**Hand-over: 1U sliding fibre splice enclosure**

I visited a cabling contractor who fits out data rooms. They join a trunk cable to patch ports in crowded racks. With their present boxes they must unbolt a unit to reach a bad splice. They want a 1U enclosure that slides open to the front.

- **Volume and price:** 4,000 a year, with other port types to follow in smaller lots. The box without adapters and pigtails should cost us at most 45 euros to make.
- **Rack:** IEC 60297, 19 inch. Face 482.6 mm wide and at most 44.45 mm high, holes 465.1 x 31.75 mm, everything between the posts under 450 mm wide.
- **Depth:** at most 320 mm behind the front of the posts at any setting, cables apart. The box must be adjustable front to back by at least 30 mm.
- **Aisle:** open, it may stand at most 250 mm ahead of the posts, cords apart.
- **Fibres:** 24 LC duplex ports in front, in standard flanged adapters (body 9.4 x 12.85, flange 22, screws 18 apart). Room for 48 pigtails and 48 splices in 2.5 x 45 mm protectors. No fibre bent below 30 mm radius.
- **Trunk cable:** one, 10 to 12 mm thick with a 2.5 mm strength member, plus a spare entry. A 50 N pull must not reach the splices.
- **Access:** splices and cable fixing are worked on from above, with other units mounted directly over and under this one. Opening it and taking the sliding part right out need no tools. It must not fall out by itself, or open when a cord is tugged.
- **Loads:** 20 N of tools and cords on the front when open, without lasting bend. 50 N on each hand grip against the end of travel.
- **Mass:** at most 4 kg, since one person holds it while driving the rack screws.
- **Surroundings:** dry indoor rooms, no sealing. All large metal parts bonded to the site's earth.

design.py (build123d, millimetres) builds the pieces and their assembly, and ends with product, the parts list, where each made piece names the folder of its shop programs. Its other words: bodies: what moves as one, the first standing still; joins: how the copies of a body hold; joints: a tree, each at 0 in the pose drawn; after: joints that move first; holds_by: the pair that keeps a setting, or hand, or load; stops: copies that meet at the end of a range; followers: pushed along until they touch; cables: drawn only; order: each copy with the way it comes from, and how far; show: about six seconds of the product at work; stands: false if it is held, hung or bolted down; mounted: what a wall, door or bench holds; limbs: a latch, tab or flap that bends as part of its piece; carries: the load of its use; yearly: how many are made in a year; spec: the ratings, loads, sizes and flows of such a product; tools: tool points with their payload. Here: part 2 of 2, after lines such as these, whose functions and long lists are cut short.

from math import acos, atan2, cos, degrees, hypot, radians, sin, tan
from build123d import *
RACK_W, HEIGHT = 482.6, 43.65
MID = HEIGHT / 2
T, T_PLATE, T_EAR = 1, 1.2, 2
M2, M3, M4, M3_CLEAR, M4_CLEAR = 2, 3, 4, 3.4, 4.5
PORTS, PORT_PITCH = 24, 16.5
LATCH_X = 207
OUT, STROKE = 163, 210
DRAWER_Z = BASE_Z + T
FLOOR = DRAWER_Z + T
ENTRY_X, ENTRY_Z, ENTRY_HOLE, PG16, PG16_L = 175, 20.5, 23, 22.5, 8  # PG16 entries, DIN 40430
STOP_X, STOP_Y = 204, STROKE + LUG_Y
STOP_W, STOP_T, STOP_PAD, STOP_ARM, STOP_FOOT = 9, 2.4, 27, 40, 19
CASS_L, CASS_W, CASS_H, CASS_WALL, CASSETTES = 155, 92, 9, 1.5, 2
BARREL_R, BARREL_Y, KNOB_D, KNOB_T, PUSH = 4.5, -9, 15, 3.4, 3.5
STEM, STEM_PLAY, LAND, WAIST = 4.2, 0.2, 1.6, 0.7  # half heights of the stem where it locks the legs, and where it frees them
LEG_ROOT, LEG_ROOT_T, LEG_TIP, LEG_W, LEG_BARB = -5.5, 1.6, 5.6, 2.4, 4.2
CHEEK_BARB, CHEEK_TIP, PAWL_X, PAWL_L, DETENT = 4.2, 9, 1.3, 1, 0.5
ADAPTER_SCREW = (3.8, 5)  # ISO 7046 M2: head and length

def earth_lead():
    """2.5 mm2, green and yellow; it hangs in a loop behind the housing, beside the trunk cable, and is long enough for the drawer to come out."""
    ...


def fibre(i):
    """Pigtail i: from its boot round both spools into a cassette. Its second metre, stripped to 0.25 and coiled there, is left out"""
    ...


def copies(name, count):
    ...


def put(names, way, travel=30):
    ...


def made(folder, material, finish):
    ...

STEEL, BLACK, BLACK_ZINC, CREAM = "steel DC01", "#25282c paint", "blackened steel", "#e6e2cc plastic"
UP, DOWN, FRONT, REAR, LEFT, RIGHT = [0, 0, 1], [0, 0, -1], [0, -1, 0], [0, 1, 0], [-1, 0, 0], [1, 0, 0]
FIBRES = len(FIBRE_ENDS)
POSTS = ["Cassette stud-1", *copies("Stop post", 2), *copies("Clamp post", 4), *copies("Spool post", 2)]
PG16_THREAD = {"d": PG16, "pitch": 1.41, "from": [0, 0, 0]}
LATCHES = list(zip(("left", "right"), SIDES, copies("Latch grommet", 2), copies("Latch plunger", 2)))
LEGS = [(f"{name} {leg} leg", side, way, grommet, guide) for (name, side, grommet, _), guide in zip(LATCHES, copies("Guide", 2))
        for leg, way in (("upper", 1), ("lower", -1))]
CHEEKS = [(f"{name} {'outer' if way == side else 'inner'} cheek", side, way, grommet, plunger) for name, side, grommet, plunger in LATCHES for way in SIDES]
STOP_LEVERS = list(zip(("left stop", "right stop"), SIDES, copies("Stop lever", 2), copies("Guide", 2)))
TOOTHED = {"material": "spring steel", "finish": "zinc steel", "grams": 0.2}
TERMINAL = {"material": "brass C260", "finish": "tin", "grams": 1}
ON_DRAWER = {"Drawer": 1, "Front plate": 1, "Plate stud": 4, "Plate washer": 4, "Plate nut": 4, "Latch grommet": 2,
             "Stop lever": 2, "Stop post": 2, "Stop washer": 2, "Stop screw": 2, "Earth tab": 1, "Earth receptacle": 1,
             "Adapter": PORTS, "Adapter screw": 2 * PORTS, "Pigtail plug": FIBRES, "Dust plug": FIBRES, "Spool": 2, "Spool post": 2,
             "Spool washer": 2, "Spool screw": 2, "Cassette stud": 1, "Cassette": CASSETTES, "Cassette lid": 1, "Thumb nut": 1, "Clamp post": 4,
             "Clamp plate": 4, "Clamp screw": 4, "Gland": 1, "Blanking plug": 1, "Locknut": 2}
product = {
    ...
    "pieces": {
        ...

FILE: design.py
        "Latch plunger": made("latch_plunger", "PA6", "black plastic"),
        "Stop lever": made("stop_lever", "acetal (POM)", "black plastic"),
        "Cassette": made("cassette", "ABS", CREAM),
        "Cassette lid": made("cassette_lid", "ABS", CREAM),
        "Spool": made("spool", "ABS", CREAM),
        "Thumb nut": made("thumb_nut", "PA6", "#e6d596 plastic"),
        "Adapter": {"bought": "LC duplex adapter OM4, flanged, zirconia sleeves", "material": "PBT-GF30", "finish": "#e060a8 plastic", "grams": 3},

        "Pigtail plug": {"bought": "LC pigtail OM4, 0.9 mm semi-tight buffer, 2 m", "material": "PC", "finish": "#f0d5dd plastic", "grams": 2},
        "Dust plug": {"bought": "LC dust plug", "material": "HDPE", "finish": "white plastic", "grams": 0.2},
        "Adapter screw": {"bought": "countersunk screw ISO 7046 M2 x 5", "material": "cold-heading steel C10C", "finish": "zinc steel", "grams": 0.15,
                          "threads": [{"male": True, "d": M2, "pitch": 0.4, "from": [0, 0, -1.2], "to": [0, 0, -ADAPTER_SCREW[1]]}]},
        "Ear nut": {"bought": "CLINCH M4"},
        "Ear washer": {"bought": "toothed washer DIN 6797 A4.3", **TOOTHED},
        "Ear screw": {"bought": "ISO7045 M4x8"},
        "Earth nut": {"bought": "CLINCH M4"},
        "Earth washer": {"bought": "toothed washer DIN 6797 A4.3", **TOOTHED},
        "Earth screw": {"bought": "ISO7045 M4x6"},
        "Earth lug": {"bought": "crimp ring terminal DIN 46234, M4, 2.5 mm2", **TERMINAL},
        "Earth tab": {"bought": "flat tab terminal 6.3 x 0.8, angled, M4", **TERMINAL},
        "Earth receptacle": {"bought": "crimp receptacle terminal 6.3, 2.5 mm2", **TERMINAL},
        "Plate stud": {"bought": "STUD M3x8"},
        "Plate washer": {"bought": "toothed washer DIN 6797 A3.2", **TOOTHED, "grams": 0.07},
        "Plate nut": {"bought": "ISO10511 M3"},
        "Stop post": {"bought": "STANDOFF M3x4", "finish": BLACK},
        "Stop washer": {"bought": "ISO7089 M3"},
        "Stop screw": {"bought": "ISO7045 M3x4"},
        "Spool post": {"bought": "STANDOFF M3x6", "finish": BLACK},
        "Spool washer": {"bought": "ISO7089 M3"},
        "Spool screw": {"bought": "ISO7045 M3x5"},
        "Cassette stud": {"bought": "STUD M4x35"},
        "Clamp post": {"bought": "STANDOFF M3x16", "finish": BLACK},
        "Clamp screw": {"bought": "ISO7045 M3x12", "finish": BLACK_ZINC},
        "Gland": {"bought": "cable gland PG16", "material": "PA6", "finish": "black plastic", "grams": 12,
                  "threads": [{"male": True, **PG16_THREAD, "to": [0, 0, -PG16_L]}]},
        "Blanking plug": {"bought": "blanking plug PG16", "material": "PA6", "finish": "black plastic", "grams": 5,
                          "threads": [{"male": True, **PG16_THREAD, "to": [0, 0, -PG16_L]}]},
        "Locknut": {"bought": "locknut PG16", "material": "PA6", "finish": "black plastic", "grams": 3,
                    "threads": [{"male": False, **PG16_THREAD, "to": [0, 0, 6]}]},
    },
    "bodies": {
        "housing": ["Shell-1"],
        "drawer": [copy for name, count in ON_DRAWER.items() for copy in copies(name, count)] + ["Earth nut-2", "Earth washer-2", "Earth screw-2"],
        **{f"{name} plunger": [plunger] for name, _, _, plunger in LATCHES},
    },
    "joins": [
        *[[piece, "Shell-1", "weld"] for piece in ["Base-1", *copies("Guide", 2)]],  # guides by spots, then the base by stitches
        # Nuts, studs and posts clinch themselves: the sheet flows into a groove under a knurl, which is left out
        *[[nut, f"Guide-{n // 2 + 1}", "press"] for n, nut in enumerate(copies("Ear nut", 4))],
        ["Earth nut-1", "Shell-1", "press"], ["Earth nut-2", "Drawer-1", "press"],
        *[[stud, "Front plate-1", "press"] for stud in copies("Plate stud", 4)],
        *[[piece, "Drawer-1", "press"] for piece in POSTS],
        ["Earth receptacle-1", "Earth tab-1", "press"],
        *[[grommet, "Front plate-1", "snap"] for grommet in copies("Latch grommet", 2)],
        *[[plug, f"Adapter-{n // 2 + 1}", "snap"] for n, plug in enumerate(copies("Pigtail plug", FIBRES))],
        # Dust plugs hold by a soft interference, but are drawn at the sleeve's size
        *[[plug, f"Adapter-{n // 2 + 1}", "press"] for n, plug in enumerate(copies("Dust plug", FIBRES))],
    ],
    "joints": [
        {"name": "slide", "type": "slide", "on": "housing", "moves": "drawer", "at": [0, 30, DRAWER_Z], "axis": REAR,
         "range": [OUT - STROKE, OUT], "after": {"left latch": 0, "right latch": 0}},
        *[{"name": f"{name} latch", "type": "slide", "on": "drawer", "moves": f"{name} plunger", "at": [side * LATCH_X, BARREL_Y - OUT, MID],
           "axis": REAR, "range": [0, PUSH], "holds_by": [grommet, plunger]} for name, side, grommet, plunger in LATCHES],
    ],
    "stops": [
        *[{"joint": "slide", "at": OUT - STROKE, "between": [name, guide]} for name, _, _, guide in STOP_LEVERS],
        {"joint": "slide", "at": OUT, "between": ["Front plate-1", "Guide-1"]},
        *[{"joint": f"{name} latch", "at": PUSH, "between": [plunger, grommet]} for name, _, grommet, plunger in LATCHES],
    ],
    "limbs": [
        *[{"name": name, "of": grommet, "box": [[-PAWL_X + 0.05, LEG_ROOT, min(0, way * BARREL_R)], [PAWL_X - 0.05, LEG_TIP + 1, max(0, way * BARREL_R)]],
           "at": [side * LATCH_X, LEG_ROOT - T_PLATE - OUT, MID + way * (STEM + STEM_PLAY + LEG_ROOT_T) / 2], "axis": [-way, 0, 0], "range": [0, 4.1]}
          for name, side, way, grommet, _ in LEGS],
        *[{"name": name, "of": grommet, "box": [[min(way * (PAWL_X - 0.05), way * KNOB_D), LEG_ROOT, -KNOB_D], [max(way * (PAWL_X - 0.05), way * KNOB_D), CHEEK_TIP + 1, KNOB_D]],
           "at": [side * LATCH_X + way * (STEM / 2 + BARREL_R) / 2, LEG_ROOT - T_PLATE - OUT, MID], "axis": [0, 0, -way], "range": [0, 3.6]}
          for name, side, way, grommet, _ in CHEEKS],
        *[{"name": name, "of": lever, "box": [[-STOP_W, -STOP_PAD - 1, 0], [STOP_W, STOP_ARM, MID]],
           "at": [side * STOP_X, STOP_Y + STOP_ARM - OUT, FLOOR + STOP_T / 2], "axis": RIGHT, "range": [0, 4]} for name, side, lever, _ in STOP_LEVERS],
    ],
    "followers": [{"joint": name, "between": [name, presser], "toward": -1} for name, _, _, _, presser in LEGS + CHEEKS],
    "cables": [*[fibre(i) for i in range(FIBRES)], earth_lead()],
    "order": [
        {"put": ["Shell-1"]},
        put(["Earth nut-1"], FRONT, 5),
        {"group": "left guide", "steps": [{"put": ["Guide-1"]}, put(["Ear nut-1", "Ear nut-2"], RIGHT)]},
        put(["@left guide"], DOWN, 50),
        {"group": "right guide", "steps": [{"put": ["Guide-2"]}, put(["Ear nut-3", "Ear nut-4"], LEFT)]},
        put(["@right guide"], DOWN, 50),
        put(["Base-1"], DOWN),
        put(["Ear-1"], LEFT), put(["Ear washer-1", "Ear washer-2"], LEFT), put(["Ear screw-1", "Ear screw-2"], LEFT),
        put(["Ear-2"], RIGHT), put(["Ear washer-3", "Ear washer-4"], RIGHT), put(["Ear screw-3", "Ear screw-4"], RIGHT),
        put(["Earth washer-1"], REAR), put(["Earth lug-1"], REAR), put(["Earth screw-1"], REAR),
        {"group": "loaded drawer", "steps": [
            {"put": ["Drawer-1"]},
            put(["Earth nut-2"], FRONT, 5), put(POSTS, DOWN, 45),
            {"group": "front", "steps": [{"put": ["Front plate-1"]}, put(copies("Plate stud", 4), DOWN)]},
            {"put": ["@front"], "path": [[0, 0, -7], [0, -30, 0]]},
            put(copies("Plate washer", 4), UP, 50), put(copies("Plate nut", 4), UP, 50),
            put(copies("Stop lever", 2), UP), put(copies("Stop washer", 2), UP), put(copies("Stop screw", 2), UP),
            put(["Earth washer-2"], REAR), put(["Earth tab-1"], REAR), put(["Earth screw-2"], REAR), put(["Earth receptacle-1"], REAR),
            put(copies("Latch grommet", 2), FRONT), put(copies("Latch plunger", 2), FRONT),
            put(copies("Adapter", PORTS), FRONT), put(copies("Adapter screw", 2 * PORTS), FRONT),
            put(copies("Spool", 2), UP), put(copies("Spool washer", 2), UP), put(copies("Spool screw", 2), UP),
            put(["Gland-1", "Blanking plug-1"], REAR), {"put": copies("Locknut", 2), "path": [[0, -PG16_L, 0], [0, 0, 40]]},
            put(["Clamp plate-1", "Clamp plate-2"], UP), put(["Clamp plate-3", "Clamp plate-4"], UP), put(copies("Clamp screw", 4), UP),
            *[put([cassette], UP, 45) for cassette in copies("Cassette", CASSETTES)],
            put(copies("Pigtail plug", FIBRES), REAR, 20),
            put(["Cassette lid-1"], UP), put(["Thumb nut-1"], UP),
            put(copies("Dust plug", FIBRES), FRONT),
        ]},
        put(["@loaded drawer"], FRONT, 140),  # the stop levers click under the lugs
    ],
    "show": [
        {"move": {"slide": OUT}, "seconds": 2},
        {"move": {"left latch": PUSH, "right latch": PUSH}, "seconds": 1},
        {"move": {"left latch": 0, "right latch": 0}, "seconds": 1},
        {"move": {"slide": OUT - STROKE}, "seconds": 2},
        {"move": {"slide": 0}, "seconds": 0.5},
    ],
    "carries": [{"on": ["Drawer-1"], "newtons": 20}],
    "stands": False,
    "mounted": copies("Ear", 2),
    "spec": {
        "size": [RACK_W, None, HEIGHT],
        "grams": 3550,
        "loads": [*[{"on": plunger, "newtons": 50, "way": FRONT} for _, _, _, plunger in LATCHES],  # a hand on each knob
                  {"on": "Gland-1", "newtons": 50, "way": REAR}],  # the trunk cable's pull
        "mates": [["Ear-1", "rack 19 1U"], ["Adapter-1", "LC adapter"]],
        # The drawer is drawn by both knobs; with both stop levers pressed and the earth receptacle pulled off, it comes right out
        "swap": {"pull": FRONT, "grip": "Latch plunger-1", "release": "left latch", "tools": False},
    },
}
